Hi Jonas, we need our own bag and pallet gripper for the palletising robots that we rent out and look after at feed and cement plants. The same tool takes filled bags off the roller conveyor, stacks them, then fetches the next empty pallet, since changing tools costs the customer a minute per stack. Bags are up to 50 kg, 700 mm long, 300 to 500 wide and 100 to 175 high, in dusty paper or woven plastic that leaks air. Pallets weigh 25 kg and measure 1,200 by 800 or 1,000 mm; on the EUR ones the openings in the long side end 455 mm from the middle. The conveyor's rollers sit at 125 mm pitch with 45 mm gaps. A site runs one bag and one pallet size for weeks.

It hangs from a vertical wrist to ISO 9409-1-160-6-M10, with a 100 mm centring recess and a 10 mm pin. The robot carries 180 kg, so keep the tool under 110. Parked, it has to fit in 1,550 by 1,050 mm and hang no more than 950 mm below the wrist face. You get air at 6 bar, 24 V at 1 A and a fieldbus. Moves reach 0.5 g with a bag and 0.3 g with a pallet. A bag must be free within a second and drop no more than 60 mm. The robot has to know what it is holding, and if the air or the stop circuit drops out, the tool keeps its load. I want five million bags out of it.

We'll build about twelve a year in our own machining and welding shop. We can't harden or grind, and there's no money for moulds or dies. Parts and labour should stay under €9,000. Our technicians repair on site with hand tools, so wearing parts should come from a catalogue.

# The design

Coordinates start at the wrist axis: x along the beams, y to the rear, z up from the tines' underside.

**1. Carry the bag from below**

A 50 kg bag weighs 500 N, or 750 N at 0.5 g upward. Suction at 0.3 bar with a factor of two needs 1,500 / 0.03 = 50,000 mm². The bag has that area, but woven cloth leaks without a known limit. Squeezing its ends at a friction of 0.3 takes 750 / (2 × 0.3) = 1,250 N a side on a slack bag.

So five tines enter between the rollers at their 125 mm pitch. An 18 mm bar leaves 13.5 mm on each side in a 45 mm gap.

**2. Let go with a small drop**

- A comb that swings from z = 490 has its tips 530 mm out and 481 mm down. They would dip √(530² + 481²) − 481 = 235 mm into the stack.
- A sliding comb stays level. Its 400 mm stroke brings the tips from x = 70 to x = −330, flush with the side plate at its widest setting, which strips the bag off.
- An electric slide needs about 240 N × 0.6 m/s = 144 W, and the wrist gives 24 W. Servos would also strain the €9,000. Air drives everything.

The comb's cylinder has 50 mm bore, like the hooks', so their spares are alike. It pushes 0.6 × 1,963 = 1,178 N and pulls 990 N. Friction under bag and clamp is 795 × 0.3 = 240 N.

Two bought, hardened 25 mm rods run in four sealed ball bushings. With a 500 mm bag, bag and clamp load each inner bushing with (500 × 320 + 295 × 360) / 225 / 2 = 590 N at rest and 770 N at 0.5 g upward, against a rating of 3,950 N. At full stroke the 750 mm rods still end 21 mm past these bushings.

**3. Size the tines for sag**

With an even share, each tine takes 100 N of bag at 380 mm from its upright and 59 N of clamp force at 420 mm. On a section modulus of 573 mm³ that is 110 MPa, and 143 MPa at 0.5 g. During release the load moves out to the tips: 159 × 530 / 573 = 147 MPa with the clamp still pressing. Cold-drawn 304 yields at 350 MPa or more.

Stiffness decides the diameter. I estimate 18 mm of sag at the tips with the comb in. At release it is at least 24 mm, 19 in the tines and 5 in the rods; 16 mm bar would sag (18/16)⁴ = 1.6 times as much.

**4. Hold the bag down, whatever its height**

A guided 25 mm cylinder presses with 295 N. Its rubber face stands 222 mm above the tines when raised and 72 mm when lowered, which covers bags of 100 to 175 mm. On slippery tines (0.12), with 0.7 assumed for rubber, the bag holds (795 × 0.12 + 295 × 0.7) / 500 = 0.6 g.

The side plate shifts 80 mm in slots to bring narrow bags under the clamp. Sizes change rarely, so four screws do instead of a drive.

**5. Fold the pallet hooks out of the way**

Fixed jaws long enough for a pallet would always hang below the tines and hit the stack. Four hooks therefore fold up beside the frame, on two shafts 1,150 mm apart. The arms lie outside the 700 mm bag, and left and right arms pass with 10 mm between them. This keeps the parked tool short.

At an 800 mm pallet the toes lie about 155 mm below the tines. Their planes, 403 and 433 mm from the middle, are inside the 455 mm limit.

| Per side | Needed | Available at 4.5 bar |
|---|---|---|
| Stowed | about 10 N m of own weight | 884 N × 63.6 mm = 56 N m |
| Lifting an 800 mm pallet | 125 N × 0.245 m = 31 N m | 884 N × 116 mm = 102 N m |
| The same, with 0.3 g sideways on one side | 31 + 75 N × 0.72 m = 85 N m | 102 N m |

An arm of 20 × 3 tube sees 82 MPa at the grip, or 164 MPa if one toe of a side bears alone. At 6 bar the second figure would be 219 MPa, above the yield of annealed 304 (about 205). Hence the reducers at 4.5 bar.

**6. Make both sides close alike**

Two independent cylinders would push the pallet toward the weaker side. One lever stands up, the other hangs down, and a tube joins them, so the shafts turn in opposite directions. At a 50 mm radius the link sees 106 / 0.05 = 2.1 kN with the levers square. If one side jams close to its parked place, the other lever works at only 21.4 mm, and the link sees 56 / 0.0214 = 2.6 kN. It buckles at 3.95 kN. At 2.6 kN the 25 mm shaft sees 2,080 N × 163 mm / 1,250 mm³ = 271 MPa at the lever's keyway, which is past the yield of 304. Both shafts are therefore turned from 431, a stainless steel bought ready tempered, which yields at 600 MPa or more.

**7. Put steel where welds are worked**

The beams are S235 tube, 70 × 40 × 4. Aluminium would save about 10 kg on the pair, but each bag loads the welds above the guide blocks, and welded aluminium has far less fatigue strength. Cross bars, spars and deck are screwed 6061.

The column is 130 × 6 tube, which clears the washers on the 160 mm bolt circle. Even with all 151 kg placed 0.8 m below the wrist, 0.5 g gives 590 N m and 9 MPa in the tube.

**8. Trap the air, report the state**

- Every cylinder has a double pilot-operated check valve. When the stop circuit cuts the coils, the valves centre and the air stays in.
- The bag's weight bears on the bushings, not on air.
- Magnetic switches report the cylinders' ends and the pallet grip. Other sensors find bag, pallet and stack.
- A 10 mm supply tube feeds the filter regulator and valve terminal; 8 mm tubes go on to the cylinders. One M23 connector brings 24 V and fieldbus to a gasketed box. The load is 12 W, or 0.5 A.

**Making twelve a year without dies**

- **Beams:** sawn and welded, then both bearing bores are cut in one set-up, so weld distortion does not misalign the shafts.
- **Deck, brackets, toes, levers, tie bar:** laser-cut; the box, its lid, the clamp plate and two of the brackets are bent.
- **Shafts, hubs, housings, flanges:** turned.
- **Guide blocks and cylinder lugs:** milled.
- **Bars and posts:** sawn and drilled; the cross bars also get milled notches.
- **Tines and arms:** bent.
- **Bought:** cylinders, guide rods, bushings, 6004 bearings, rod ends, valves, sensors, connectors.

Both hook shafts are the same piece, with keyways for either side.

**Assembly and service**

1. Screw spars, cross bars and deck together; add the clamp's hanger and the cylinder lugs.
2. Fit both shafts to the front beam on the bench. Bolt on both beams, then draw the rear bearings on.
3. Slide in the link. Hang the comb's cylinder, clamp and side plate.
4. Screw on the guide blocks, enter the rods and clamp the comb to them.
5. Pin in the hook cylinders; add hooks, box, valves and lines.
6. Screw the column alone to the wrist, through holes in its foot. The robot lowers it into the deck, and four M10 screws go in from below.

The filter bowl comes off through the deck. Buttons on the check valves bleed trapped air before work starts. Raised hooks and the clamp then fall, so they must be propped first; the model has no props yet.

**Check against the brief**

- **Bag sizes and 50 kg:** met; a 500 mm bag overhangs the tips by 100 mm.
- **Pallets:** 25 kg and the EUR openings met. On 1,000 mm pallets the toes tilt a few degrees down toward their tips, so their hold and the openings are to be tested, and the grip switch must be reset.
- **Mass under 110 kg:** close, to be weighed. My budget was 88 kg; the pieces add up to about 101 kg, and the fourth millimetre of beam wall makes about 4 kg of that.
- **Parked size:** met, at 1,394 × 913 mm and 860 mm below the wrist face. The open comb reaches 907 mm from the wrist axis.
- **Wrist, air, 24 V and fieldbus:** met, with six M10 screws on 160 mm, a 100 mm pilot, a 10 mm pin, 6 bar and 0.5 of 1 A.
- **0.5 g with a bag:** not shown yet. The sum gives 0.6 g at full clamp pressure, but on assumed friction, which is to be tested before release. Turned down to 3 bar for soft bags, the same sum would give only 0.36 g and the bag could slide off, so the clamp has no reducer. The full 295 N is still less than the next 50 kg bag in the stack weighs. The friction test must also pass at 5 bar, where the pressure switch still allows a lift and the sum gives 0.52 g; if it fails there, the switch must be set higher.
- **0.3 g with a pallet:** torque met for moves along x; I expect some 11 mm of sway. Along the shafts only friction on the toes holds the pallet until one of its blocks meets a toe; to be tested.
- **Release within 1 s:** 400 / 600 = 0.67 s, needing about 500 l/min from 700 l/min valves. To be tested.
- **Drop under 60 mm:** 18 of tine, at least 24 of sag and 10 of robot clearance make 52 mm or more. The frame's own give is still to be added, and the drop to be tested.
- **Knowing its load:** met for bags, which lie 8 mm from a sensor that sees 2 to 30 mm, and for the pallet size that the grip switch is set to.
- **Holding on a stop or air loss:** provided for; leakage over time to be tested.
- **Five million bags:** to be tested. On a 50 km rating, and with 770 N throughout, the bushings reach about 8 million double strokes, if their seals keep the dust out. The beam welds are the weak spot, with a limit of 53 MPa. A crack there could drop comb and bag, so I allow a range of 53 / 1.35 = 39 MPa at most, with Eurocode 3's factor for dangerous cracks. A 3 mm wall would see an estimated 47 MPa. The 4 mm wall raises the section modulus from 10.7 to at least 13.1 cm³, which makes 47 × 10.7 / 13.1 = 38 MPa; bending within the wall itself falls faster still. But 38 against 39 MPa is too close for an estimate, so the weld stress must be calculated in detail or measured before release.
- **Shop limits:** met; hardened and ground parts are bought, and nothing needs a mould or die.
- **Hand-tool repair:** missed for two wearing parts. Bearings, bushings, cylinders and rod ends are catalogue items, but the clamp's rubber facing and the side plate are our own parts, and the bearing housings are glued in and slow to replace. They can stay glued, since they don't wear and a bearing is pulled out through the housing's mouth. Would facings and side plates from our own stock do as spares?
- **€9,000:** not costed; parts and labour must be added up before release. Air drives, catalogue units and repeated pieces serve it.

The model below has no catalogue parts for the facing and the side plate. I won't release it before their spares are settled.

design.py (build123d, millimetres) builds the pieces and their assembly, and ends with product, the parts list, where each made piece names the folder of its shop programs. Its other words: bodies: what moves as one, the first standing still; joins: how the copies of a body hold; joints: a tree, each at 0 in the pose drawn; holds_by: the pair that keeps a setting, or hand, or load; stops: copies that meet at the end of a range; loops: pins that close a linkage; cables: drawn only; order: each copy with the way it comes from, and how far; show: about six seconds of the product at work; stands: false if it is held, hung or bolted down; mounted: what a wall, door or bench holds; part_of: the larger machine; carries: the load of its use; yearly: how many are made in a year; spec: the ratings, loads, sizes and flows of such a product; drives: what moves each axis; tools: tool points with their payload; tolerances: datums, sizes and fits that matter, by piece. Part 1 of 4:

FILE: design.py
"""Bag and pallet gripper: a sliding fork comb with a top clamp for bags, and four folding hooks for empty pallets."""

import math
from collections import namedtuple
from types import SimpleNamespace

from build123d import *


def polar(radius, angle):
    return radius * math.cos(math.radians(angle)), radius * math.sin(math.radians(angle))


EAST, WEST, REAR, FRONT, UP, DOWN = (1, 0, 0), (-1, 0, 0), (0, 1, 0), (0, -1, 0), (0, 0, 1), (0, 0, -1)
BOTH = (-1, 1)
STAND = (Align.CENTER, Align.CENTER, Align.MIN)
HANG = (Align.CENTER, Align.CENTER, Align.MAX)
PITCH = {4: 0.7, 5: 0.8, 6: 1, 8: 1.25, 10: 1.5, 12: 1.75}
CLEARANCE = {4: 4.5, 5: 5.5, 6: 6.6, 8: 9, 10: 11, 12: 13.5}
SINK = 2.24  # head of an ISO 10642 screw, in thread diameters
EDGE = 0.5  # lead-in and edge break of turned pieces

# Frame
SHAFT_Z = 565  # the hook shafts, over the underside of the tines
HOOK_X = 575
FRAME_Y = 380
BEAM_L, BEAM_W, BEAM_H, BEAM_WALL, BEAM_R = 1264, 40, 70, 4, 6
BEAM_Y, INNER_Y = FRAME_Y - BEAM_W / 2, FRAME_Y - BEAM_W
DECK_TOP, BEAM_BOTTOM = SHAFT_Z + BEAM_H / 2, SHAFT_Z - BEAM_H / 2
CAP_T, CAP_INSET = 3, 1
CROSS_X, CROSS_W, BAR_H = 357, 25, 50
PLUG_HOLE = 27  # the key reaches each beam screw through a plugged hole
DOWEL_D, DOWEL_DROP, DOWEL_DEPTH, DOWEL_SLOT = 6, 17, 11, 9
DOWEL_GRIP, DOWEL_SLIP, KEY_GRIP = 0.02, 0.05, 0.03
SPAR_Y, SPAR_W, SPAR_L = 43, 20, 2 * CROSS_X - CROSS_W
BAR_SCREW_Z = 13
CROSS_DECK_Y, SPAR_DECK_X = (-280, -110, 110, 280), (-290, -150, 150, 290)
DECK_L, DECK_W, DECK_T, DECK_R, WINDOW_R = 756, 2 * INNER_Y - 1, 10, 5, 15
DECK_UNDER = DECK_TOP - DECK_T
BAR_UNDER = DECK_UNDER - BAR_H
WINDOWS = (  # x0, x1, y0, y1: they save weight and pass the lines
    (-330, -140, -183, -65), (-310, -170, 70, 180), (-330, -130, 222, 318), (-85, 100, 135, 225), (215, 330, 65, 245),
    (125, 330, -25, 25), (95, 195, -250, -65), (215, 335, -140, -62), (140, 330, 268, 318),
    (-330, -145, -298, -212), (-330, -125, -25, 25), (226, 270, -300, -172),
)
PAD_L, PAD_W, PAD_T = 50, 36, 8
STOP_X, STOP_W, STOP_L, STOP_EDGE = 619, 24, 118, 14
BUFFER_D, BUFFER_H = 20, 20

# Wrist column; its top mates with ISO 9409-1-160-6-M10
COLUMN_D, COLUMN_WALL, COLUMN_L = 130, 6, 197
NECK_H, NECK_ROOT = 25, 2  # the flange's neck keeps the weld's soft zone away from the screws
TUBE_SEAT_D, TUBE_SEAT_H = COLUMN_D - 2 * COLUMN_WALL - 0.4, 5
FOOT_D, FOOT_T, FOOT_PILOT_D, FOOT_BORE = 190, 18, 100, 86
FOOT_SCREW_X, FOOT_PIN_D, FOOT_PIN_AT, DRIVER_HOLE = 70, 8, (0, 82), 14  # a long key reaches each wrist screw through the foot
WRIST_D, WRIST_T, WRIST_PCD, WRIST_PILOT_D, WRIST_PIN_D, WRIST_BORE = 200, 20, 160, 100, 10, 86
PILOT_H, PILOT_PLAY, FOOT_PLAY = 6, 0.04, 0.15
LOCK_WASHER = (10.7, 21, 2.5)
WRIST_Z = DECK_TOP + FOOT_T + COLUMN_L + NECK_H
FOOT_SCREWS = [(a * FOOT_SCREW_X, b * SPAR_Y) for a in BOTH for b in BOTH]
WRIST_SCREWS, WRIST_PIN_AT = [polar(WRIST_PCD / 2, 60 * k) for k in range(6)], (0, WRIST_PCD / 2)

# Pallet hooks; the right side is the left one turned half round the wrist axis
HOOK_SWING, LEFT_DROOP = 111, 2.5
SHAFT_D, JOURNAL_D, RUNNING_PLAY, GLUE_PLAY = 25, 20, 0.04, 0.06
BEARING_D, BEARING_W, BEARING_EDGE, SUPPORT_T = 42, 12, 0.6, 2.5  # ball bearing 6004; a support washer fixes one of each pair
HOUSING_D, HOUSING_L, HOUSING_FLANGE_D, HOUSING_FLANGE_T, HOUSING_BORE = 48, 50, 54, 6, 36
CLIP_T, CLIP_GROOVE_W, BORE_GROOVE_D, BORE_GROOVE_AT = 1.75, 1.85, 44.5, 2.65  # DIN 472 42
SEAT_DEPTH = BORE_GROOVE_AT + CLIP_GROOVE_W + SUPPORT_T + BEARING_W
MOUTH_Y = FRAME_Y + HOUSING_FLANGE_T
FIXED_Y = MOUTH_Y - SEAT_DEPTH
FLOATING_Y = FIXED_Y + SUPPORT_T / 2
HUB_D, HUB_L, HUB_CHAMFER, SOCKET_R, VENT_D = 60, 30, 1.5, 18, 4
NEAR_HUB_Y = MOUTH_Y + 2
FAR_HUB_Y = NEAR_HUB_Y + HUB_L
SHAFT_ENDS = (-(NEAR_HUB_Y + HUB_L - 1), FAR_HUB_Y + HUB_L - 1)
SPACER_D, SPACER_BORE, SPACER_EDGE = 27, 20.2, 0.3
LONG_SPACER_L, SHORT_SPACER_L = FAR_HUB_Y - FIXED_Y - BEARING_W, NEAR_HUB_Y - FLOATING_Y - BEARING_W
END_WASHER_D, END_WASHER_T, END_THREAD = 34, 4, 19
Key = namedtuple("Key", "w h l floor roof")  # DIN 6885 A; floor and roof of the keyways, from the axis
HUB_KEY, CRANK_KEY = Key(6, 6, 25, 6.5, 12.8), Key(8, 7, 32, 8.5, 15.8)
ARM_D, ARM_WALL, ARM_LEGS, ARM_BEND, ARM_R, ARM_SLOPE = 20, 3, (440, 325), 32, 100, 14.5
ARM_TANGENT = ARM_R * math.tan(math.radians(ARM_BEND / 2))
TOE_T, TANG_L, TANG_W = 6, 20, 12
TOE_OUTLINE = ((0, -13), (50, -18), (66, 92), (52, 96), (14, 16), (0, 13))
CRANK_Y, CRANK_R, CRANK_ANGLE, CRANK_T, CRANK_W, CRANK_RING_D = 270, 120, 150, 12, 30, 58
CRANK_PIN = polar(CRANK_R, CRANK_ANGLE)
CRANK_HUB_D, CRANK_HUB_L, CRANK_STEP_D, SET_SCREW_AT = 46, 40, 42, 30
WELD_PLAY = 0.3
HOOK_PIVOT = (-30, DECK_TOP + 48)
HOOK_LUG = SimpleNamespace(t=31.7, rise=HOOK_PIVOT[1] - DECK_TOP, eye=14, base=(-85, 24), sole=10, screws=(-72, -34, 8), bush=(12, 16, 25))
LUG_DOWELS, CLEVIS_BUSH = (-53, -8), (16, 20, CRANK_T)  # the dowels aim the cylinder at its crank, whose bush floats 2 each way in the clevis

# A link under the deck joins the shafts, so that both sides close alike and hold a pallet in the middle
LINK_Y, LINK_R, LINK_ANGLES, LINK_BOLT_HOLE = -224, 50, (145, 203), 12.2  # the left lever stands up and the right one hangs
LINK_D, LINK_WALL, LINK_L, LINK_THREAD = 16, 3, 1074, 25
LINK_GAP, NOTCH_TOP, NOTCH_UNDER, DECK_SLOT_X = 24, 19, 25, -300  # its way through the cross bars and the deck
ROD_END = SimpleNamespace(d=12, ball=22, ball_w=16, head=32, head_w=12, thread=33, reach=54)  # DIN ISO 12240-4 K
LINK_SPACER = (12.2, 17, 5)
LINK_HUB_Y = -LINK_Y - ROD_END.ball_w / 2 - LINK_SPACER[2]
GRIP_OUT = 57  # the hook pistons' place with a pallet of 800 between the toes

# Fork comb; it slides level under the side plate, which strips the bag off
COMB_X, COMB_STROKE = -460, 400
SLIDE_Y, SLIDE_Z, SLIDE_D, SLIDE_BORE, SLIDE_L = 282, 490, 25, 14, 750  # the two guide rods
BUSHING, BUSHING_GROOVE_D = (SLIDE_D + RUNNING_PLAY, 40, 58), 37.5  # linear ball bushing to ISO 10285, with circlips DIN 471 40
BLOCK_X, BLOCK_SCREW_X, BLOCK_SCREW_Y = (-400, -175), 10, BEAM_Y - SLIDE_Y
GUIDE_BLOCK = SimpleNamespace(t=40, rise=BEAM_BOTTOM - PAD_T - SLIDE_Z, eye=28, base=(-28, BLOCK_SCREW_Y + 16), sole=20, heel=BLOCK_SCREW_Y - 15, bush=BUSHING)
TINE_BAR_Z, TINE_BAR_W, TINE_BAR_H = 355, 30, 50
COMB_BACK = COMB_X - TINE_BAR_W / 2
COMB_HANGER_T, COMB_HANGER_W, COMB_HANGER_TOP, COMB_HANGER_SCREW_Y = TINE_BAR_W, 40, 27, 10
SLIT_W, SLIT_SCREW_X, SLIT_SCREW_Z = 2, 7.5, 19.5
COMB_DROP, TINE_BAR_L = SLIDE_Z - TINE_BAR_Z, 2 * SLIDE_Y + COMB_HANGER_W
COMB_HANGER_FOOT, DRIVE_POST_FOOT = TINE_BAR_H / 2 - COMB_DROP, -TINE_BAR_H / 2 - COMB_DROP
DRIVE_Y, DRIVE_POST_T, DRIVE_POST_W, DRIVE_POST_TOP, STUD_HOLE = 90, 20, 50, 22, 16.5
COUPLER_D, COUPLER_L = 45, 71
RAM_PLATE_T, RAM_PLATE_W, RAM_PLATE_SCREW_Y, RAM_PLATE_PLAY = 15, 70, 22, 0.4
TINE_D, TINE_R, TINE_TIP_X, TINE_PITCH, TINE_COUNT, TINE_CHAMFER = 18, 120, 70, 125, 5, 1.5
TINE_Z, TINE_HEAD = TINE_D / 2, TINE_BAR_H / 2 + 4
TINE_BOLT_RISE = 15  # high in the bar, where the tine is hardly bent
TINE_Y = [(k - (TINE_COUNT - 1) / 2) * TINE_PITCH for k in range(TINE_COUNT)]
TINE_RISE, TINE_REACH = TINE_BAR_Z - TINE_Z, TINE_TIP_X - COMB_X
TIE_Z, TIE_L, TIE_W, TIE_T, U_BOLT_SPAN, U_BOLT_LEG = 145, 560, 25, 4, TINE_D + 6, 25

# Cylinders to ISO 15552; the hooks' have an MP2 rear clevis and a DIN 71752 rod clevis, and the comb's is bolted between two plates
Port = namedtuple("Port", "d pitch")
G18, G14 = Port(9.73, 0.907), Port(13.16, 1.337)
ROD_THREAD, ROD_NUT, CLEVIS_PIN, CLEVIS_W = (16, 1.5, 32), 8, 16, 32
HOOK_RAM = SimpleNamespace(bore=50, stroke=200, side=64, ties=46.5, body=106, cap=33, boss=(40, 26), rod=20, out=46, tail=27, pin=12, gap=32, fork=60, port=G14, port_way=UP)
COMB_RAM = SimpleNamespace(**{**vars(HOOK_RAM), "stroke": COMB_STROKE, "out": 72, "tail": 0, "pin": None, "port_way": FRONT})
for ram in (HOOK_RAM, COMB_RAM):
    ram.nose = ram.tail + ram.body + ram.stroke
    ram.shoulder = ram.nose + ram.out
    ram.ports = (ram.tail + ram.cap / 2, ram.nose - ram.cap / 2)
    ram.corners = [(a * ram.ties / 2, b * ram.ties / 2) for a in BOTH for b in BOTH]
    ram.ends = ((ram.tail + ram.cap, WEST), (ram.nose - ram.cap, EAST))
    ram.switches = (ram.tail + ram.cap + 30, ram.nose - ram.cap - 30)
HOOK_RAM.shut = HOOK_RAM.shoulder + ROD_NUT + 4 * CLEVIS_PIN
COMB_RAM_X = COMB_BACK + COUPLER_L + ROD_NUT + COMB_RAM.shoulder
RAM_PLATE_X = (COMB_RAM_X - COMB_RAM.nose - RAM_PLATE_T / 2, COMB_RAM_X + RAM_PLATE_T / 2)
PORT_DEPTH, SWITCH_SLOT, TIE_GRIP, TIE_THREAD = 9, (6, 4), 26, 17
AIR_BAR, HOOK_BAR = 6, 4.5

# Top clamp
CLAMP_X, CLAMP_Z, CLAMP_STROKE, CLAMP_BORE = -40, 245, 150, 25
PRESSER_L, PRESSER_W, PRESSER_H, PRESSER_T, PRESSER_R = 410, 240, 22, 3, 4
FACING_L, FACING_W, FACING_T, FACING_R, FACING_HOLE = 390, 220, 5, 6, 14
GUIDE_W, GUIDE_D, GUIDE_FROM, GUIDE_TO, GUIDE_ROD_X, YOKE_T = 93, 42, 16, 204, 32, 10
GUIDE_Z = CLAMP_Z + PRESSER_T
YOKE_SCREWS = [(a * 39, b * 13) for a in BOTH for b in BOTH]
GUIDE_SCREWS = [(a * 17, z) for a in BOTH for z in (65, 185)]
GUIDE_PORTS, GUIDE_SWITCHES = (32, 190), (45, 175)
HANGER_T, HANGER_W, HANGER_SCREW_X = SPAR_Y - SPAR_W / 2 - GUIDE_D / 2, 58, 25
BAG_SENSOR_X, BAG_SENSOR_SCREW, BAG_WINDOW = -100, 19, 22

# Side plate
SIDE_X, SIDE_TRAVEL, SIDE_L, SIDE_T, SIDE_Z, SIDE_R = -342, 80, 400, 12, (30, 270), 10
POST_W, POST_Y, POST_Z = 20, 185, (195, 532)
POST_X = SIDE_X - POST_W / 2
SIDE_WASHER = (6.4, 18, 1.6)
SIDE_SCREW_Z, SLOT_Z, SLOT_W = (210, 250), (437, 520), 8.5
CHEEK_T, CHEEK_X, CHEEK_TOP_X, CHEEK_BOTTOM, CHEEK_STEP, CHEEK_SCREW_X = 10, (-368, -176), -335, 365, 534, (-315, -255, -195)
CHEEK_Y = POST_Y + POST_W / 2 + CHEEK_T / 2

# Control box
BOX_AT, BOX_W, BOX_H, BOX_T, BOX_R = (-252, 160), 220, 132, 1.5, 1.5
LID_GAP, LID_H, LID_SEAL_T, LID_SEAL_W = 0.4, 20, 3, 12
LID_W, LID_TOP = BOX_W + 2 * (BOX_T + LID_GAP), BOX_H + 2 + BOX_T
LID_SCREW_Y, LID_SCREW_Z = 80, 122
GLAND_PLATE, GLAND_WINDOW, GLAND_R, GLAND_Z, GLAND_T, GLAND_SEAL_T = (200, 104), (164, 76), 5, 61, 2, 3
GLAND_SPACER = (4.3, 7, 2)  # the screws clamp through it, and it sets the squeeze at a third
GLAND_SCREWS = [(x, GLAND_Z + b * 45) for x in (-92, 0, 92) for b in BOTH]
FRONT_SOCKETS = [(x, z) for z in (35, 61, 87) for x in (-26, 18, 62)]
SIDE_SOCKETS = [(-45, 45), (-45, 85), (-5, 85)]
MAIN_GLAND = (-64, 40)
BOX_SCREWS = [(a * 96, y) for a in BOTH for y in (-92, 52)]
RAIL_Y, RAIL_L, RAIL_SCREW_X = 29, 180, 80
LAMP_AT, LAMP_D, LAMP_HOLE = (38, -60), 22, 22.4
CLINCH_HOLE, CORNER_GAP = 5.4, 0.3

# Air and sensors
TUBE_D, SUPPLY_D, LEAD_D, WIRE_D, MAIN_D = 8, 10, 4.5, 3, 10
VALVES_AT, MANIFOLD_W, MANIFOLD_L, MANIFOLD_H, INLET_L, INLET_H = (248, -322), 76, 172, 40, 52, 57
STATIONS = ((-1, 66), (1, 114), (1, 138), (-1, 90))  # side of the ports and place: left hooks, right hooks, comb, clamp
STATION_PORT_Z, RESERVOIR_Y = (12, 29), 30
REDUCED, REDUCER_H = (0, 1), 18  # the stations with a pressure reducer under their valve
MANIFOLD_SCREWS = [(a * 31, y) for a in BOTH for y in (8, MANIFOLD_L - 8)]
CHECK_L, CHECK_W, CHECK_H, CHECK_PORT_X, CHECK_SCREW_X = 72, 30, 30, 12, 29
HOOK_CHECK_AT, LOWER_CHECKS_AT = (47, -305), ((-108, 175), (40, -160))  # the comb's and the clamp's hang under the deck
BRACKET_T, BRACKET_R = 5, 7
REGULATOR_AT, REGULATOR_Z, REGULATOR_W = (-8, -112), 83, 40
REGULATOR_BRACKET = SimpleNamespace(w=76, foot=58, h=100, window=(40, -41, 25), ear=None, screws=[(a * 29, -48) for a in BOTH], holes=[(a * 12, REGULATOR_Z) for a in BOTH])
BOWL_AT, BOWL_HOLE = (REGULATOR_AT[0], REGULATOR_AT[1] - REGULATOR_W / 2), 44  # the filter bowl drains and comes off through the deck
INLET_AT, RECEPTACLE_Y = (-100, -76), 38
AIR_INLET_X, AIR_INLET_Z, EAR_W, EAR_R = -40, REGULATOR_Z, 36, 5  # the robot's hose passes beside its plug, which hangs under the shelf
INLET_BRACKET = SimpleNamespace(w=44, foot=42, h=140, top=62, window=None, ear=(AIR_INLET_X - EAR_W / 2, AIR_INLET_Z - EAR_W / 2, AIR_INLET_Z + EAR_W / 2), screws=[(a * 14, -30) for a in BOTH])
SENSOR_Y, SENSOR_PLATE_X, SENSOR_PLATE_W, SENSOR_PLATE_T = -315, (335, 456), 46, BRACKET_T
SENSOR_SCREW_X, STACK_SENSOR_X, PALLET_SENSOR_X = (346, 366), 392, 430
SADDLES = (((-100, -205), 90), ((10, -236), 0), ((99, -275), 0), ((-10, 236), 0))  # place and turn of the clips over the leads
SADDLE_T, SADDLE_ROOM, SADDLE_SCREW = 1.5, (26, 5.3), 21

# A drilled hole: where it starts, its way, diameter and depth; "tap" is the depth of its thread
Drilling = namedtuple("Drilling", "at way d depth tap through sink ream", defaults=(0, False, False, False))


def plain(at, way, d, depth, **more):
    return Drilling(at, way, d, depth, through=True, **more)


def tapped(at, way, d, thread):
    return Drilling(at, way, d, thread + 3 * PITCH[d], tap=thread)


def tapped_through(at, way, d, depth):
    return Drilling(at, way, d, depth, tap=depth, through=True)


def moved(points, by):
    return [(x + by[0], y + by[1]) for x, y in points]


BEAM_DRAINS = [plain((a * x + b * BLOCK_SCREW_X, 0, -BEAM_H / 2), UP, CLEARANCE[8], BEAM_WALL) for a in BOTH for x in BLOCK_X for b in BOTH]
PAD_HOLES = [tapped_through((a * BLOCK_SCREW_X, 0, 0), UP, 8, PAD_T) for a in BOTH]
STOP_HOLES = [tapped_through((0, 0, PAD_T), DOWN, 6, PAD_T)]
CROSS_BAR_HOLES = [
    *[plain((-CROSS_W / 2, a * SPAR_Y, b * BAR_SCREW_Z), EAST, CLEARANCE[8], CROSS_W) for a in BOTH for b in BOTH],
    *[tapped((0, a * INNER_Y, 0), (0, -a, 0), 12, 30) for a in BOTH],
    *[Drilling((0, a * INNER_Y, -DOWEL_DROP), (0, -a, 0), DOWEL_D - DOWEL_GRIP, DOWEL_DEPTH, ream=True) for a in BOTH],
    *[tapped((0, y, BAR_H / 2), DOWN, 8, 18) for y in CROSS_DECK_Y],
]
SPAR_HOLES = [
    *[plain((a * FOOT_SCREW_X, 0, BAR_H / 2), DOWN, CLEARANCE[10], BAR_H) for a in BOTH],
    *[plain((a * HANGER_SCREW_X, -SPAR_W / 2, b * BAR_SCREW_Z), REAR, CLEARANCE[8], SPAR_W) for a in BOTH for b in BOTH],
    *[tapped((a * SPAR_L / 2, 0, b * BAR_SCREW_Z), (-a, 0, 0), 8, 18) for a in BOTH for b in BOTH],
    *[tapped((x, 0, BAR_H / 2), DOWN, 8, 18) for x in SPAR_DECK_X],
]
DECK_SCREWS = [(a * CROSS_X, y) for a in BOTH for y in CROSS_DECK_Y] + [(x, a * SPAR_Y) for a in BOTH for x in SPAR_DECK_X]
CHEEK_SCREWS = [(x, a * CHEEK_Y) for a in BOTH for x in CHEEK_SCREW_X]
HOOK_LUG_SCREWS = [(a * (HOOK_PIVOT[0] + x), -a * CRANK_Y) for a in (1, -1) for x in HOOK_LUG.screws]
HOOK_LUG_DOWELS = [(a * (HOOK_PIVOT[0] + x), -a * CRANK_Y) for a in (1, -1) for x in LUG_DOWELS]
RAM_PLATE_SCREWS = [(x, DRIVE_Y + a * RAM_PLATE_SCREW_Y) for x in RAM_PLATE_X for a in BOTH]
HOOK_CHECK_SCREWS = [(a * (HOOK_CHECK_AT[0] + b * CHECK_SCREW_X), a * HOOK_CHECK_AT[1]) for a in (1, -1) for b in BOTH]
LOWER_CHECK_SCREWS = [(x, y + b * CHECK_SCREW_X) for x, y in LOWER_CHECKS_AT for b in BOTH]
RAIL_SCREWS = [(a * RAIL_SCREW_X, RAIL_Y) for a in BOTH]
BRACKET_SCREWS = moved(REGULATOR_BRACKET.screws, REGULATOR_AT) + moved(INLET_BRACKET.screws, INLET_AT)
SENSOR_SCREWS = [(x, SENSOR_Y) for x in SENSOR_SCREW_X]
SADDLE_SCREWS = [p for at, turn in SADDLES for p in moved([polar(a * SADDLE_SCREW, turn) for a in BOTH], at)]
DECK_TAPS = [*SADDLE_SCREWS, *HOOK_CHECK_SCREWS, *LOWER_CHECK_SCREWS, *moved(MANIFOLD_SCREWS, VALVES_AT), *moved(BOX_SCREWS + RAIL_SCREWS, BOX_AT), *BRACKET_SCREWS, *SENSOR_SCREWS]
DECK_HOLES = [
    *[plain((*p, DECK_T), DOWN, CLEARANCE[8], DECK_T, sink=8 * SINK) for p in DECK_SCREWS],
    *[plain((*p, DECK_T), DOWN, CLEARANCE[6], DECK_T, sink=6 * SINK) for p in CHEEK_SCREWS + RAM_PLATE_SCREWS],
    *[plain((*p, DECK_T), DOWN, CLEARANCE[6], DECK_T) for p in HOOK_LUG_SCREWS],
    *[plain((*p, DECK_T), DOWN, CLEARANCE[10], DECK_T) for p in FOOT_SCREWS],
    *[tapped_through((*p, DECK_T), DOWN, 5, DECK_T) for p in DECK_TAPS],
    *[plain((*p, DECK_T), DOWN, DOWEL_D + DOWEL_SLIP, DECK_T, ream=True) for p in HOOK_LUG_DOWELS],
    plain((*FOOT_PIN_AT, DECK_T), DOWN, FOOT_PIN_D + DOWEL_SLIP, DECK_T, ream=True),
]
FOOT_HOLES = [
    *[tapped_through((*p, 0), UP, 10, FOOT_T) for p in FOOT_SCREWS], *[plain((*p, 0), UP, DRIVER_HOLE, FOOT_T) for p in WRIST_SCREWS],
    plain((*FOOT_PIN_AT, 0), UP, FOOT_PIN_D - DOWEL_GRIP, FOOT_T, ream=True),
]
WRIST_HOLES = [*[plain((*p, WRIST_T), DOWN, CLEARANCE[10], WRIST_T) for p in WRIST_SCREWS], plain((*WRIST_PIN_AT, WRIST_T), DOWN, WRIST_PIN_D - DOWEL_GRIP, WRIST_T, ream=True)]
SHAFT_KEYWAYS = (  # the shaft has a keyway for the link's lever at each end, and serves either side
    (HUB_KEY, -NEAR_HUB_Y - HUB_L / 2), *[(CRANK_KEY, a * (LINK_HUB_Y - CRANK_HUB_L / 2)) for a in BOTH],
    (CRANK_KEY, CRANK_Y - CRANK_T / 2 + CRANK_HUB_L / 2), (HUB_KEY, FAR_HUB_Y + HUB_L / 2),
)
SHAFT_END_HOLES = [tapped((0, 0, z), way, 8, END_THREAD) for z, way in zip(SHAFT_ENDS, (UP, DOWN))]
CRANK_HOLES = [plain((*CRANK_PIN, CRANK_T), DOWN, CLEVIS_BUSH[1], CRANK_T, ream=True)]
CRANK_HUB_HOLES = [tapped_through((-CRANK_HUB_D / 2, 0, SET_SCREW_AT), EAST, 6, (CRANK_HUB_D - SHAFT_D) / 2 + 1)]
LINK_LEVER_HOLES = [plain((LINK_R, 0, CRANK_T), DOWN, LINK_BOLT_HOLE, CRANK_T)]
LINK_HOLES = [tapped((0, 0, z), way, ROD_END.d, LINK_THREAD) for z, way in ((0, UP), (LINK_L, DOWN))]
HOOK_LUG.holes = [tapped((x, -HOOK_LUG.rise, 0), REAR, 6, 12) if x > 0 else tapped_through((x, -HOOK_LUG.rise, 0), REAR, 6, HOOK_LUG.sole) for x in HOOK_LUG.screws]
HOOK_LUG.holes += [
    Drilling((x, -HOOK_LUG.rise, 0), REAR, DOWEL_D - DOWEL_GRIP, depth, through=depth == HOOK_LUG.sole, ream=True) for x, depth in zip(LUG_DOWELS, (HOOK_LUG.sole, HOOK_LUG.sole + 3))
]
GUIDE_BLOCK.holes = [plain((BLOCK_SCREW_Y, GUIDE_BLOCK.rise, a * BLOCK_SCREW_X), FRONT, CLEARANCE[8], GUIDE_BLOCK.sole) for a in BOTH]
COMB_HANGER_SCREWS = [a * SLIDE_Y + b * COMB_HANGER_SCREW_Y for a in BOTH for b in BOTH]
DRIVE_POST_SCREWS = [(DRIVE_Y + a * BAR_SCREW_Z, b * BAR_SCREW_Z) for a in BOTH for b in BOTH]
TINE_BAR_HOLES = [
    *[plain((0, y, TINE_BAR_H / 2), DOWN, TINE_D + 0.1, TINE_BAR_H) for y in TINE_Y],
    *[plain((-TINE_BAR_W / 2, y, TINE_BOLT_RISE), EAST, CLEARANCE[6], TINE_BAR_W) for y in TINE_Y],
    *[tapped_through((-TINE_BAR_W / 2, y, z), EAST, 8, TINE_BAR_W) for y, z in DRIVE_POST_SCREWS],
    *[plain((0, y, TINE_BAR_H / 2), DOWN, CLEARANCE[10], TINE_BAR_H) for y in COMB_HANGER_SCREWS],
]
ROD_SEAT = [plain((-COMB_HANGER_T / 2, 0, 0), EAST, SLIDE_D, COMB_HANGER_T, ream=True)]
COMB_HANGER_HOLES = [
    *[tapped((0, a * COMB_HANGER_SCREW_Y, COMB_HANGER_FOOT), UP, 10, 23) for a in BOTH],
    *[plain((a * SLIT_SCREW_X, -COMB_HANGER_W / 2, SLIT_SCREW_Z), REAR, CLEARANCE[6], (COMB_HANGER_W - SLIT_W) / 2) for a in BOTH],
    *[tapped_through((a * SLIT_SCREW_X, COMB_HANGER_W / 2, SLIT_SCREW_Z), FRONT, 6, (COMB_HANGER_W - SLIT_W) / 2) for a in BOTH],
]
DRIVE_POST_HOLES = [
    plain((-DRIVE_POST_T / 2, 0, 0), EAST, STUD_HOLE, DRIVE_POST_T),
    *[plain((-DRIVE_POST_T / 2, y - DRIVE_Y, z - COMB_DROP), EAST, CLEARANCE[8], DRIVE_POST_T) for y, z in DRIVE_POST_SCREWS],
]
RAM_PLATE_HOLES = [
    *[plain((*p, RAM_PLATE_T), DOWN, CLEARANCE[8], RAM_PLATE_T) for p in COMB_RAM.corners],
    *[tapped((a * RAM_PLATE_SCREW_Y, DECK_UNDER - SLIDE_Z, RAM_PLATE_T / 2), FRONT, 6, 17) for a in BOTH],
]
HANGER_HOLES = [tapped_through((a * HANGER_SCREW_X - CLAMP_X, SHAFT_Z - GUIDE_Z + b * BAR_SCREW_Z, HANGER_T), DOWN, 8, HANGER_T) for a in BOTH for b in BOTH]
CHEEK_HOLES = [tapped((x, 0, CHEEK_T / 2), FRONT, 6, 12) for x in CHEEK_SCREW_X]
POST_HOLES = [
    *[tapped_through((0, -POST_W / 2, z - POST_Z[0]), REAR, 8, POST_W) for z in SLOT_Z],
    *[tapped_through((POST_W / 2, 0, z - POST_Z[0]), WEST, 6, POST_W) for z in SIDE_SCREW_Z],
]
SIDE_HOLES = [plain((a * POST_Y, z - SIDE_Z[0], SIDE_T), DOWN, 7, SIDE_T) for a in BOTH for z in SIDE_SCREW_Z]


def drill(holes):
    """Cuts a list of drillings into the piece in hand, size by size."""
    for size in dict.fromkeys(h[2:] for h in holes):
        alike = [h for h in holes if h[2:] == size]
        h = alike[0]
        core = h.d - PITCH[h.d] if h.tap else h.d
        with Locations(*[Plane(one.at, z_dir=-Vector(one.way)) for one in alike]):
            Cylinder(h.d / 2, h.tap or h.depth, align=HANG, mode=Mode.SUBTRACT)
            if h.sink:
                Cone(0, h.sink / 2, h.sink / 2, align=HANG, mode=Mode.SUBTRACT)
            if not h.through:
                Cylinder(core / 2, h.depth, align=HANG, mode=Mode.SUBTRACT)
                with Locations((0, 0, -h.depth)):
                    Cone(0, core / 2, 0.3 * core, align=HANG, mode=Mode.SUBTRACT)


def section(points):
    """The half section of a turned piece, from (diameter, z) corners."""
    with BuildSketch(Plane.XZ) as half:
        Polygon(*[(d / 2, z) for d, z in points], align=None)
    return half.sketch


def ring_section(bore, outside, length, edge=EDGE):
    return section([(bore, edge), (bore + 2 * edge, 0), (outside - 2 * edge, 0), (outside, edge), (outside, length - edge), (outside - 2 * edge, length), (bore + 2 * edge, length), (bore, length - edge)])


def corners_at(sketch, *points):
    return [sketch.vertices().sort_by_distance((*p, 0))[0] for p in points]


def rectangle(x0, x1, y0, y1, radius=0, mode=Mode.ADD):
    with Locations(((x0 + x1) / 2, (y0 + y1) / 2)):
        RectangleRounded(x1 - x0, y1 - y0, radius, mode=mode) if radius else Rectangle(x1 - x0, y1 - y0, mode=mode)


def round_holes(points, d):
    with Locations(*points):
        Circle(d / 2, mode=Mode.SUBTRACT)


def channel(plane, width, height, t, r):
    """The section of a sheet with both edges folded up."""
    with BuildSketch(plane) as u:
        rectangle(-width / 2, width / 2, 0, 2 * height, r + t)
        rectangle(t - width / 2, width / 2 - t, t, 2 * height, r, Mode.SUBTRACT)
        rectangle(-width, width, height, 3 * height, mode=Mode.SUBTRACT)
    return u.sketch


def tray(length, width, height, t, r, closed):
    """A sheet with four folded walls; closed walls reach into the corners, above a relief."""
    extrude(channel(Plane.XZ, length, height, t, r), width / 2 - r - t, both=True)
    extrude(channel(Plane.YZ, width, height, t, r), length / 2 - r - t, both=True)
    if closed:
        relief, inset = r + 2 * t, 2 * (t + CORNER_GAP)
        with Locations(*[(0, a * (width - t) / 2, relief) for a in BOTH]):
            Box(length - inset, t, height - relief, align=STAND)
        with Locations(*[(a * (length - t) / 2, 0, relief) for a in BOTH]):
            Box(t, width - inset, height - relief, align=STAND)


# Frame


def make_beam():
    """Rectangular tube; its outer wall looks toward -y."""
    with BuildPart() as beam:
        with BuildSketch(Plane.YZ):
            RectangleRounded(BEAM_W, BEAM_H, BEAM_R)
            RectangleRounded(BEAM_W - 2 * BEAM_WALL, BEAM_H - 2 * BEAM_WALL, BEAM_R - BEAM_WALL, mode=Mode.SUBTRACT)
        extrude(amount=BEAM_L / 2, both=True)
        with BuildSketch(Plane.XZ):
            with GridLocations(2 * HOOK_X, 0, 2, 1):
                Circle(HOUSING_D / 2)
        extrude(amount=BEAM_W, both=True, mode=Mode.SUBTRACT)
        chamfer(beam.edges(Select.LAST).filter_by(GeomType.CIRCLE).group_by(Axis.Y)[0], EDGE)
        with BuildSketch(Plane.XZ):
            with GridLocations(2 * CROSS_X, 0, 2, 1):
                Circle(PLUG_HOLE / 2)
        extrude(amount=BEAM_W, mode=Mode.SUBTRACT)
        with BuildSketch(Plane.XZ):
            with GridLocations(2 * CROSS_X, 0, 2, 1):
                Circle(CLEARANCE[12] / 2)
            with Locations((-CROSS_X, -DOWEL_DROP)):
                Circle((DOWEL_D + DOWEL_SLIP) / 2)
            with Locations((CROSS_X, -DOWEL_DROP)):
                SlotOverall(DOWEL_SLOT, DOWEL_D + DOWEL_SLIP)
        extrude(amount=-BEAM_W, mode=Mode.SUBTRACT)
        drill(BEAM_DRAINS)
    return beam.part


def make_beam_cap():
    with BuildPart() as cap:
        with BuildSketch():
            RectangleRounded(BEAM_W - 2 * CAP_INSET, BEAM_H - 2 * CAP_INSET, BEAM_R - CAP_INSET)
        extrude(amount=CAP_T)
    return cap.part


def make_bearing_pad():
    """It reaches under both corners of the beam; its welds fill the flares there, and lead the guide block's moment into the side walls."""
    with BuildPart() as pad:
        with BuildSketch():
            RectangleRounded(PAD_L, PAD_W, 4)
        extrude(amount=PAD_T)
        drill(PAD_HOLES)
    return pad.part


def make_stop_plate():
    with BuildPart() as plate:
        with BuildSketch():
            rectangle(-STOP_W / 2, STOP_W / 2, STOP_EDGE - STOP_L, STOP_EDGE, 4)
        extrude(amount=PAD_T)
        drill(STOP_HOLES)
    return plate.part


NOTCHES = ((LINK_Y, BAR_H / 2, NOTCH_TOP), (-LINK_Y, -BAR_H / 2, NOTCH_UNDER))  # place along the bar, edge and depth


def make_cross_bar():
    """The link passes the left bar's upper notch, and the lower notch of the right one, which is turned half round."""
    with BuildPart() as bar:
        Box(CROSS_W, 2 * INNER_Y, BAR_H)
        with BuildSketch(Plane.YZ):
            for y, edge, depth in NOTCHES:
                with Locations((y, edge)):
                    SlotOverall(2 * depth, LINK_GAP, rotation=90)
        extrude(amount=CROSS_W, both=True, mode=Mode.SUBTRACT)
        drill(CROSS_BAR_HOLES)
    return bar.part


def make_spar():
    with BuildPart() as spar:
        Box(SPAR_L, SPAR_W, BAR_H)
        drill(SPAR_HOLES)
    return spar.part


def deck_outline(pilot=FOOT_PILOT_D):
    with BuildSketch() as flat:
        RectangleRounded(DECK_L, DECK_W, DECK_R)
        for window in WINDOWS:
            rectangle(*window, WINDOW_R, Mode.SUBTRACT)
        rectangle(-DECK_L, DECK_SLOT_X, LINK_Y - LINK_GAP / 2, LINK_Y + LINK_GAP / 2, mode=Mode.SUBTRACT)
        Circle(pilot / 2, mode=Mode.SUBTRACT)
        round_holes([BOWL_AT], BOWL_HOLE)
    return flat.sketch


def make_deck():
    with BuildPart() as deck:
        extrude(deck_outline(), DECK_T)
        drill(DECK_HOLES)
    return deck.part


def make_column_tube():
    with BuildPart() as tube:
        with BuildSketch():
            Circle(COLUMN_D / 2)
            Circle(COLUMN_D / 2 - COLUMN_WALL, mode=Mode.SUBTRACT)
        extrude(amount=COLUMN_L)
    return tube.part


def flange_corners(outside, thickness, bore, under, over, neck=0):
    """A flange with a pilot (diameter, height) on each face; the lower one may stand on a neck as wide as the column."""
    (d0, h0), (d1, h1) = under, over
    top, bottom = thickness + h1, -neck - h0
    root = [(COLUMN_D, -neck), (COLUMN_D, -NECK_ROOT), (COLUMN_D + 2 * NECK_ROOT, 0)] if neck else []
    return [
        (bore, bottom), (d0 - 2, bottom), (d0, bottom + 1), (d0, -neck), *root, (outside - 2, 0), (outside, 1), (outside, thickness - 1),
        (outside - 2, thickness), (d1, thickness), (d1, top - 1), (d1 - 2, top), (bore, top),
    ]


FOOT_CORNERS = flange_corners(FOOT_D, FOOT_T, FOOT_BORE, (FOOT_PILOT_D - FOOT_PLAY, PILOT_H), (TUBE_SEAT_D, TUBE_SEAT_H))
WRIST_CORNERS = flange_corners(WRIST_D, WRIST_T, WRIST_BORE, (TUBE_SEAT_D, TUBE_SEAT_H), (WRIST_PILOT_D - PILOT_PLAY, PILOT_H), NECK_H)


def make_column_foot():
    with BuildPart() as foot:
        revolve(section(FOOT_CORNERS), Axis.Z)
        drill(FOOT_HOLES)
    return foot.part


def make_wrist_flange():
    with BuildPart() as flange:
        revolve(section(WRIST_CORNERS), Axis.Z)
        drill(WRIST_HOLES)
    return flange.part


# Pallet hooks


HOUSING_BODY = [
    (HOUSING_D - GLUE_PLAY - 2, -HOUSING_L), (HOUSING_D - GLUE_PLAY, 1 - HOUSING_L), (HOUSING_D - GLUE_PLAY, -HOUSING_FLANGE_T), (HOUSING_FLANGE_D, -HOUSING_FLANGE_T),
]


def make_bearing_housing():
    """Its mouth lies at z = 0; with its bearing in it, it slides through both walls of the beam, and medium retaining compound holds it."""
    with BuildPart() as housing:
        revolve(section([
            *HOUSING_BODY, (HOUSING_FLANGE_D, -1), (HOUSING_FLANGE_D - 2, 0), (BEARING_D + 2 * EDGE, 0), (BEARING_D, -EDGE),
            (BEARING_D, -SEAT_DEPTH), (HOUSING_BORE, -SEAT_DEPTH), (HOUSING_BORE, -HOUSING_L),
        ]), Axis.Z)
        with BuildSketch(Plane.XZ):
            rectangle(0, BORE_GROOVE_D / 2, -BORE_GROOVE_AT - CLIP_GROOVE_W, -BORE_GROOVE_AT)
        revolve(axis=Axis.Z, mode=Mode.SUBTRACT)
    return housing.part


def journal_corners(shoulder, end):
    """One end of a shaft, from its tip: a sliding length, then the bearing's seat, then the shoulder."""
    way, slide, fit = math.copysign(1, end), JOURNAL_D - RUNNING_PLAY, JOURNAL_D + 0.01
    return [
        (slide - 2, end), (slide, end - way), (slide, shoulder + way * (BEARING_W + 1)), (fit, shoulder + way * BEARING_W),
        (fit, shoulder), (SHAFT_D - 2 * EDGE, shoulder), (SHAFT_D, shoulder - way * EDGE),
    ]


HOOK_JOURNALS = [journal_corners(shoulder, end) for shoulder, end in zip((-FLOATING_Y, FIXED_Y), SHAFT_ENDS)]


def shaft_section(journals):
    low, high = journals
    return section([(0, low[0][1]), *low, *high[::-1], (0, high[0][1])])


def make_hook_shaft():
    """Turned from bar that is bought tempered, +QT800 to EN 10088-3."""
    with BuildPart() as shaft:
        revolve(shaft_section(HOOK_JOURNALS), Axis.Z)
        for key, z in SHAFT_KEYWAYS:
            with BuildSketch(Plane.YZ.offset(key.floor)):
                with Locations((0, z)):
                    SlotOverall(key.l, key.w - KEY_GRIP, rotation=90)
            extrude(amount=key.h, mode=Mode.SUBTRACT)
        drill(SHAFT_END_HOLES)
    return shaft.part


def spacer(length):
    with BuildPart() as sleeve:
        revolve(ring_section(SPACER_BORE, SPACER_D, length, SPACER_EDGE), Axis.Z)
    return sleeve.part


def make_long_spacer():
    return spacer(LONG_SPACER_L)


def make_short_spacer():
    return spacer(SHORT_SPACER_L)


def make_end_washer():
    with BuildPart() as washer:
        revolve(ring_section(CLEARANCE[8], END_WASHER_D, END_WASHER_T), Axis.Z)
    return washer.part


def keyway(key, length):
    with BuildSketch() as slot:
        rectangle(0, key.roof, -key.w / 2, key.w / 2)
    extrude(slot.sketch, length, mode=Mode.SUBTRACT)


def make_hook_hub():
    """The arm's socket lies opposite the keyway, and is vented into the bore."""
    with BuildPart() as hub:
        Cylinder(HUB_D / 2, HUB_L, align=STAND)
        chamfer(hub.edges().filter_by(GeomType.CIRCLE), HUB_CHAMFER)
        Cylinder(JOURNAL_D / 2, HUB_L, align=STAND, mode=Mode.SUBTRACT)
        chamfer(hub.edges().filter_by(GeomType.CIRCLE).sort_by(SortBy.RADIUS)[:2], EDGE)
        keyway(HUB_KEY, HUB_L)
        with Locations(Plane((-SOCKET_R, 0, HUB_L / 2), z_dir=WEST)):
            Cylinder((ARM_D + WELD_PLAY) / 2, HUB_D, align=STAND, mode=Mode.SUBTRACT)
            Cylinder(VENT_D / 2, SOCKET_R, align=HANG, mode=Mode.SUBTRACT)
    return hub.part


def make_hook_arm():
    """Bent tube; the origin is the shaft's axis."""
    with BuildPart() as arm:
        with BuildLine():
            upper = Line((SOCKET_R, 0), (ARM_LEGS[0] - ARM_TANGENT, 0))
            knee = JernArc(upper @ 1, upper % 1, ARM_R, ARM_BEND)
            PolarLine(knee @ 1, ARM_LEGS[1] - ARM_TANGENT, ARM_BEND)
        with BuildSketch(Plane.YZ.offset(SOCKET_R)):
            Circle(ARM_D / 2)
            Circle(ARM_D / 2 - ARM_WALL, mode=Mode.SUBTRACT)
        sweep()
    return arm.part


def make_hook_toe():
    """Its tang sits in the arm's end."""
    with BuildPart() as toe:
        with BuildSketch() as flat:
            Polygon(*TOE_OUTLINE, align=None)
            fillet(corners_at(flat, *TOE_OUTLINE[1:5]), 6)
            rectangle(-TANG_L, 0, -TANG_W / 2, TANG_W / 2)
            chamfer(flat.vertices().group_by(Axis.X)[0], 2)
        extrude(amount=TOE_T)
    return toe.part


def crank_outline():
    x, y = CRANK_PIN
    half = CRANK_W / 2
    with BuildSketch() as flat:
        Circle(CRANK_RING_D / 2)
        rectangle(x - half, 0, -half, half)
        rectangle(x - half, x + half, 0, y)
        with Locations(CRANK_PIN):
            Circle(half)
        fillet(corners_at(flat, (x - half, -half), (x + half, half), (-CRANK_RING_D / 2, half), (-CRANK_RING_D / 2, -half)), 8)
        Circle((CRANK_STEP_D + WELD_PLAY) / 2, mode=Mode.SUBTRACT)
    return flat.sketch


def make_crank():
    with BuildPart() as crank:
        extrude(crank_outline(), CRANK_T)
        drill(CRANK_HOLES)
    return crank.part


CRANK_HUB_BORE = SHAFT_D + RUNNING_PLAY


def make_crank_hub():
    with BuildPart() as hub:
        revolve(section([
            (CRANK_HUB_BORE, EDGE), (CRANK_HUB_BORE + 2 * EDGE, 0), (CRANK_STEP_D - 2, 0), (CRANK_STEP_D, 1), (CRANK_STEP_D, CRANK_T), (CRANK_HUB_D, CRANK_T),
            (CRANK_HUB_D, CRANK_HUB_L - 1), (CRANK_HUB_D - 2, CRANK_HUB_L), (CRANK_HUB_BORE + 2 * EDGE, CRANK_HUB_L), (CRANK_HUB_BORE, CRANK_HUB_L - EDGE),
        ]), Axis.Z)
        keyway(CRANK_KEY, CRANK_HUB_L)
        drill(CRANK_HUB_HOLES)
    return hub.part


def link_lever_outline():
    half = CRANK_W / 2
    with BuildSketch() as flat:
        Circle(CRANK_RING_D / 2)
        rectangle(0, LINK_R, -half, half)
        with Locations((LINK_R, 0)):
            Circle(half)
        fillet(corners_at(flat, *[(CRANK_RING_D / 2, a * half) for a in BOTH]), 8)
        Circle((CRANK_STEP_D + WELD_PLAY) / 2, mode=Mode.SUBTRACT)
    return flat.sketch


def make_link_lever():
    """It is welded on a crank's hub."""
    with BuildPart() as lever:
        extrude(link_lever_outline(), CRANK_T)
        drill(LINK_LEVER_HOLES)
    return lever.part


def make_link_tube():
    with BuildPart() as tube:
        with BuildSketch():
            Circle(LINK_D / 2)
            Circle(LINK_D / 2 - LINK_WALL, mode=Mode.SUBTRACT)
        extrude(amount=LINK_L)
        drill(LINK_HOLES)
    return tube.part


def hook_lug_outline():
    lug = HOOK_LUG
    sole = lug.sole - lug.rise
    with BuildSketch() as flat:
        rectangle(*lug.base, -lug.rise, sole)
        rectangle(-lug.eye, lug.eye, sole, 0)
        Circle(lug.eye)
        fillet(corners_at(flat, (-lug.eye, sole), (lug.eye, sole)), 7)
    return flat.sketch


def bush_block(lug, outline):
    """Carries a bush; the origin is the middle of its seat."""
    with BuildPart() as block:
        extrude(outline, lug.t / 2, both=True)
        Cylinder(lug.bush[1] / 2, lug.t, mode=Mode.SUBTRACT)
        chamfer([e for e in block.edges().filter_by(GeomType.CIRCLE) if e.is_closed], EDGE)
        drill(lug.holes)
    return block.part


def make_hook_lug():
    """The rear clevis of a hook cylinder swivels on it."""
    return bush_block(HOOK_LUG, hook_lug_outline())


# Fork comb


BLOCK_HEEL = (GUIDE_BLOCK.heel, GUIDE_BLOCK.rise - GUIDE_BLOCK.sole)
BLOCK_FLANK = math.degrees(math.atan2(*BLOCK_HEEL[::-1]) + math.asin(GUIDE_BLOCK.eye / math.hypot(*BLOCK_HEEL)))  # the slope from the boss up to the heel


def guide_block_outline():
    block, tangent = GUIDE_BLOCK, polar(GUIDE_BLOCK.eye, BLOCK_FLANK - 90)
    inner, outer = block.base
    with BuildSketch() as flat:
        with BuildLine():
            Polyline((inner, 0), (inner, block.rise), (outer, block.rise), (outer, BLOCK_HEEL[1]), BLOCK_HEEL, tangent)
            RadiusArc(tangent, (inner, 0), block.eye)
        make_face()
        fillet(corners_at(flat, BLOCK_HEEL, (inner, block.rise)), 10)
    return flat.sketch


def make_guide_block():
    """Reaches in from a pad under the beam, and carries a ball bushing."""
    return bush_block(GUIDE_BLOCK, guide_block_outline())


def make_comb_hanger():
    """Stands on the tine bar; its slit head clamps a guide rod, whose axis is x."""
    with BuildPart() as hanger:
        with BuildSketch(Plane.YZ):
            rectangle(-COMB_HANGER_W / 2, COMB_HANGER_W / 2, COMB_HANGER_FOOT, COMB_HANGER_TOP)
            rectangle(-SLIT_W / 2, SLIT_W / 2, 0, COMB_HANGER_TOP, mode=Mode.SUBTRACT)
        extrude(amount=COMB_HANGER_T / 2, both=True)
        drill(ROD_SEAT + COMB_HANGER_HOLES)
    return hanger.part


def make_drive_post():
    """The cylinder pushes its head, along x."""
    with BuildPart() as post:
        with BuildSketch(Plane.YZ):
            rectangle(-DRIVE_POST_W / 2, DRIVE_POST_W / 2, DRIVE_POST_FOOT, DRIVE_POST_TOP)
        extrude(amount=DRIVE_POST_T / 2, both=True)
        drill(DRIVE_POST_HOLES)
    return post.part


def cylinder_plate_outline():
    half = RAM_PLATE_W / 2
    with BuildSketch() as flat:
        rectangle(-half, half, -half, DECK_UNDER - SLIDE_Z)
        fillet(flat.vertices().group_by(Axis.Y)[0], 8)
        Circle((COMB_RAM.boss[0] + RAM_PLATE_PLAY) / 2, mode=Mode.SUBTRACT)
    return flat.sketch


def make_cylinder_plate():
    """Hangs from the deck, and takes the spigot and the four screws of an end cap."""
    with BuildPart() as plate:
        extrude(cylinder_plate_outline(), RAM_PLATE_T)
        drill(RAM_PLATE_HOLES)
    return plate.part


def make_tine_bar():
    with BuildPart() as bar:
        Box(TINE_BAR_W, TINE_BAR_L, TINE_BAR_H)
        drill(TINE_BAR_HOLES)
    return bar.part


def make_tine():
    """Bent from cold-drawn bar, +C700 to EN 10088-3; the origin is the middle of the tine bar."""
    with BuildPart() as tine:
        with BuildLine():
            upright = Line((0, TINE_HEAD), (0, TINE_R - TINE_RISE))
            heel = JernArc(upright @ 1, upright % 1, TINE_R, 90)
            Line(heel @ 1, (TINE_REACH, -TINE_RISE))
        with BuildSketch(Plane.XZ.offset(-TINE_HEAD)):
            Circle(TINE_D / 2)
        sweep()
        chamfer([e for face in tine.faces().filter_by(GeomType.PLANE) for e in face.edges()], TINE_CHAMFER)
        with Locations((0, TINE_BOLT_RISE)):
            Cylinder(CLEARANCE[6] / 2, 2 * TINE_D, rotation=(0, 90, 0), mode=Mode.SUBTRACT)
    return tine.part


U_BOLT_Y = [y + a * U_BOLT_SPAN / 2 for y in TINE_Y for a in BOTH]


def make_tie_bar():
    with BuildPart() as bar:
        with BuildSketch():
            RectangleRounded(TIE_L, TIE_W, 4)
            round_holes([(y, 0) for y in U_BOLT_Y], CLEARANCE[6])
        extrude(amount=TIE_T)
    return bar.part


# Top clamp and side plate


def hanger_outline():
    """The origin is the underside of the guided cylinder's raised yoke."""
    half, top, step = HANGER_W / 2, DECK_UNDER - 1 - GUIDE_Z, BAR_UNDER - GUIDE_Z
    bottom, east = GUIDE_SCREWS[0][1] - 14, HANGER_SCREW_X - CLAMP_X + 13
    with BuildSketch() as flat:
        Polygon((-half, bottom), (half, bottom), (half, step - 60), (east, step), (east, top), (-half, top), align=None)
        fillet(flat.vertices(), 6)
    return flat.sketch


HANGER_HOLES += [plain((*p, HANGER_T), DOWN, CLEARANCE[6], HANGER_T) for p in GUIDE_SCREWS]


def make_clamp_hanger():
    with BuildPart() as hanger:
        extrude(hanger_outline(), HANGER_T)
        drill(HANGER_HOLES)
    return hanger.part


BAG_SENSOR_SCREWS = [(BAG_SENSOR_X + a * BAG_SENSOR_SCREW, 0) for a in BOTH]
PRESSER_HOLES = [*[(p, CLEARANCE[6]) for p in YOKE_SCREWS], *[(p, CLEARANCE[4]) for p in BAG_SENSOR_SCREWS], ((BAG_SENSOR_X, 0), BAG_WINDOW)]


def make_clamp_plate():
    """Its edges are folded up, away from the bag."""
    with BuildPart() as plate:
        tray(PRESSER_L, PRESSER_W, PRESSER_H, PRESSER_T, PRESSER_R, closed=False)
        drill([plain((*p, 0), UP, d, PRESSER_T) for p, d in PRESSER_HOLES])
    return plate.part


def make_clamp_facing():
    """Rubber that grips the bag, and lies proud of the screws' heads."""
    with BuildPart() as facing:
        with BuildSketch():
            RectangleRounded(FACING_L, FACING_W, FACING_R)
            round_holes(YOKE_SCREWS, FACING_HOLE)
            with Locations((BAG_SENSOR_X, 0)):
                RectangleRounded(2 * BAG_SENSOR_SCREW + FACING_HOLE, BAG_WINDOW + 4, FACING_R, mode=Mode.SUBTRACT)
        extrude(amount=FACING_T)
    return facing.part

def cheek_outline():
    """Hangs from the deck, whose underside is y = 0; the side plate's posts are clamped in its slots."""
    (west, east), bottom, step = CHEEK_X, CHEEK_BOTTOM - DECK_UNDER, CHEEK_STEP - DECK_UNDER
    with BuildSketch() as flat:
        Polygon((west, bottom), (east, bottom), (east, 0), (CHEEK_TOP_X, 0), (CHEEK_TOP_X, step), (west, step), align=None)
        fillet(flat.vertices().filter_by_position(Axis.Y, bottom, -1), 6)
        with Locations(*[(POST_X + SIDE_TRAVEL / 2, z - DECK_UNDER) for z in SLOT_Z]):
            SlotOverall(SIDE_TRAVEL + 8, SLOT_W, mode=Mode.SUBTRACT)
        rectangle(POST_X + SIDE_TRAVEL + 24, east - 20, SLOT_Z[0] - DECK_UNDER - 5, -26, 10, Mode.SUBTRACT)
    return flat.sketch


def make_width_bracket():
    with BuildPart() as bracket:
        extrude(cheek_outline(), CHEEK_T)
        drill(CHEEK_HOLES)
    return bracket.part


def make_plate_post():
    with BuildPart() as post:
        Box(POST_W, POST_W, POST_Z[1] - POST_Z[0], align=STAND)
        drill(POST_HOLES)
    return post.part


def side_plate_outline():
    with BuildSketch() as flat:
        rectangle(-SIDE_L / 2, SIDE_L / 2, 0, SIDE_Z[1] - SIDE_Z[0], SIDE_R)
    return flat.sketch


def make_side_plate():
    """Squares the bag, and strips it off the tines as they slide away."""
    with BuildPart() as plate:
        extrude(side_plate_outline(), SIDE_T)
        drill(SIDE_HOLES)
    return plate.part


# Control box and brackets

SOCKET_HOLE, GLAND_HOLE = 12.3, 16.3
BOX_FLOOR_HOLES = [(p, CLEARANCE[5]) for p in BOX_SCREWS + RAIL_SCREWS]
LID_SCREW_SPOTS = [(b * LID_SCREW_Y, LID_SCREW_Z) for b in BOTH]


def make_box():
    # Its corners, and the lid's, are welded shut before coating; they are drawn as they leave the brake
    with BuildPart() as box:
        tray(BOX_W, BOX_W, BOX_H, BOX_T, BOX_R, closed=True)
        drill([plain((*p, 0), UP, d, BOX_T) for p, d in BOX_FLOOR_HOLES])
        drill([plain((a * BOX_W / 2, y, z), (-a, 0, 0), CLINCH_HOLE, BOX_T) for a in BOTH for y, z in LID_SCREW_SPOTS])
        drill([plain((BOX_W / 2, y, z), WEST, SOCKET_HOLE, BOX_T) for y, z in SIDE_SOCKETS])
        with BuildSketch(Plane.XZ.offset(BOX_W / 2)):
            with Locations((0, GLAND_Z)):
                RectangleRounded(*GLAND_WINDOW, GLAND_R)
            with Locations(*GLAND_SCREWS):
                Circle(CLINCH_HOLE / 2)
        extrude(amount=-BOX_T, mode=Mode.SUBTRACT)
    return box.part


def make_box_lid():
    """Drawn as it lies on the brake, with its skirt up."""
    with BuildPart() as lid:
        tray(LID_W, LID_W, LID_H, BOX_T, BOX_R, closed=True)
        drill([plain((LAMP_AT[0], -LAMP_AT[1], 0), UP, LAMP_HOLE, BOX_T)])
        drill([plain((a * LID_W / 2, y, LID_TOP - z), (-a, 0, 0), CLEARANCE[4], BOX_T) for a in BOTH for y, z in LID_SCREW_SPOTS])
    return lid.part


def make_lid_gasket():
    with BuildPart() as gasket:
        with BuildSketch():
            outside = BOX_W + LID_GAP
            RectangleRounded(outside, outside, 2)
            RectangleRounded(outside - 2 * LID_SEAL_W, outside - 2 * LID_SEAL_W, 5, mode=Mode.SUBTRACT)
        extrude(amount=LID_SEAL_T)
    return gasket.part


def gland_outline(screw_hole):
    with BuildSketch() as flat:
        with Locations((0, GLAND_Z)):
            RectangleRounded(*GLAND_PLATE, GLAND_R)
        round_holes(GLAND_SCREWS, screw_hole)
    return flat.sketch


def make_gland_plate():
    with BuildPart() as plate:
        with BuildSketch():
            add(gland_outline(CLEARANCE[4]))
            round_holes(FRONT_SOCKETS, SOCKET_HOLE)
            round_holes([MAIN_GLAND], GLAND_HOLE)
        extrude(amount=GLAND_T)
    return plate.part


def make_gland_gasket():
    with BuildPart() as gasket:
        with BuildSketch():
            add(gland_outline(GLAND_SPACER[1]))
            with Locations((0, GLAND_Z)):
                RectangleRounded(*GLAND_WINDOW, GLAND_R, mode=Mode.SUBTRACT)
        extrude(amount=GLAND_SEAL_T)
    return gasket.part


def bracket_section(bracket, top=0):
    """A foot toward -y and an upright whose front face is y = 0; with a top, a shelf toward +y."""
    t, h = BRACKET_T, bracket.h
    with BuildSketch() as flat:
        rectangle(-bracket.foot, t, 0, t)
        rectangle(0, t, 0, h)
        if top:
            rectangle(0, top, h - t, h)
        fillet(corners_at(flat, (0, t), *[(t, h - t)] * bool(top)), BRACKET_R)
        fillet(corners_at(flat, (t, 0), *[(0, h)] * bool(top)), BRACKET_R + t)
    return Plane.YZ * flat.sketch


def make_regulator_bracket():
    with BuildPart() as bracket:
        extrude(bracket_section(REGULATOR_BRACKET), REGULATOR_BRACKET.w / 2, both=True)
        width, front, height = REGULATOR_BRACKET.window
        with BuildSketch():
            rectangle(-width / 2, width / 2, front, BRACKET_T)
        extrude(amount=height, mode=Mode.SUBTRACT)
        drill([plain((*p, 0), UP, CLEARANCE[5], BRACKET_T) for p in REGULATOR_BRACKET.screws])
        drill([plain((x, 0, z), REAR, CLEARANCE[5], BRACKET_T) for x, z in REGULATOR_BRACKET.holes])
    return bracket.part


RECEPTACLE_D = 25
RECEPTACLE_HOLE = RECEPTACLE_D + 0.3
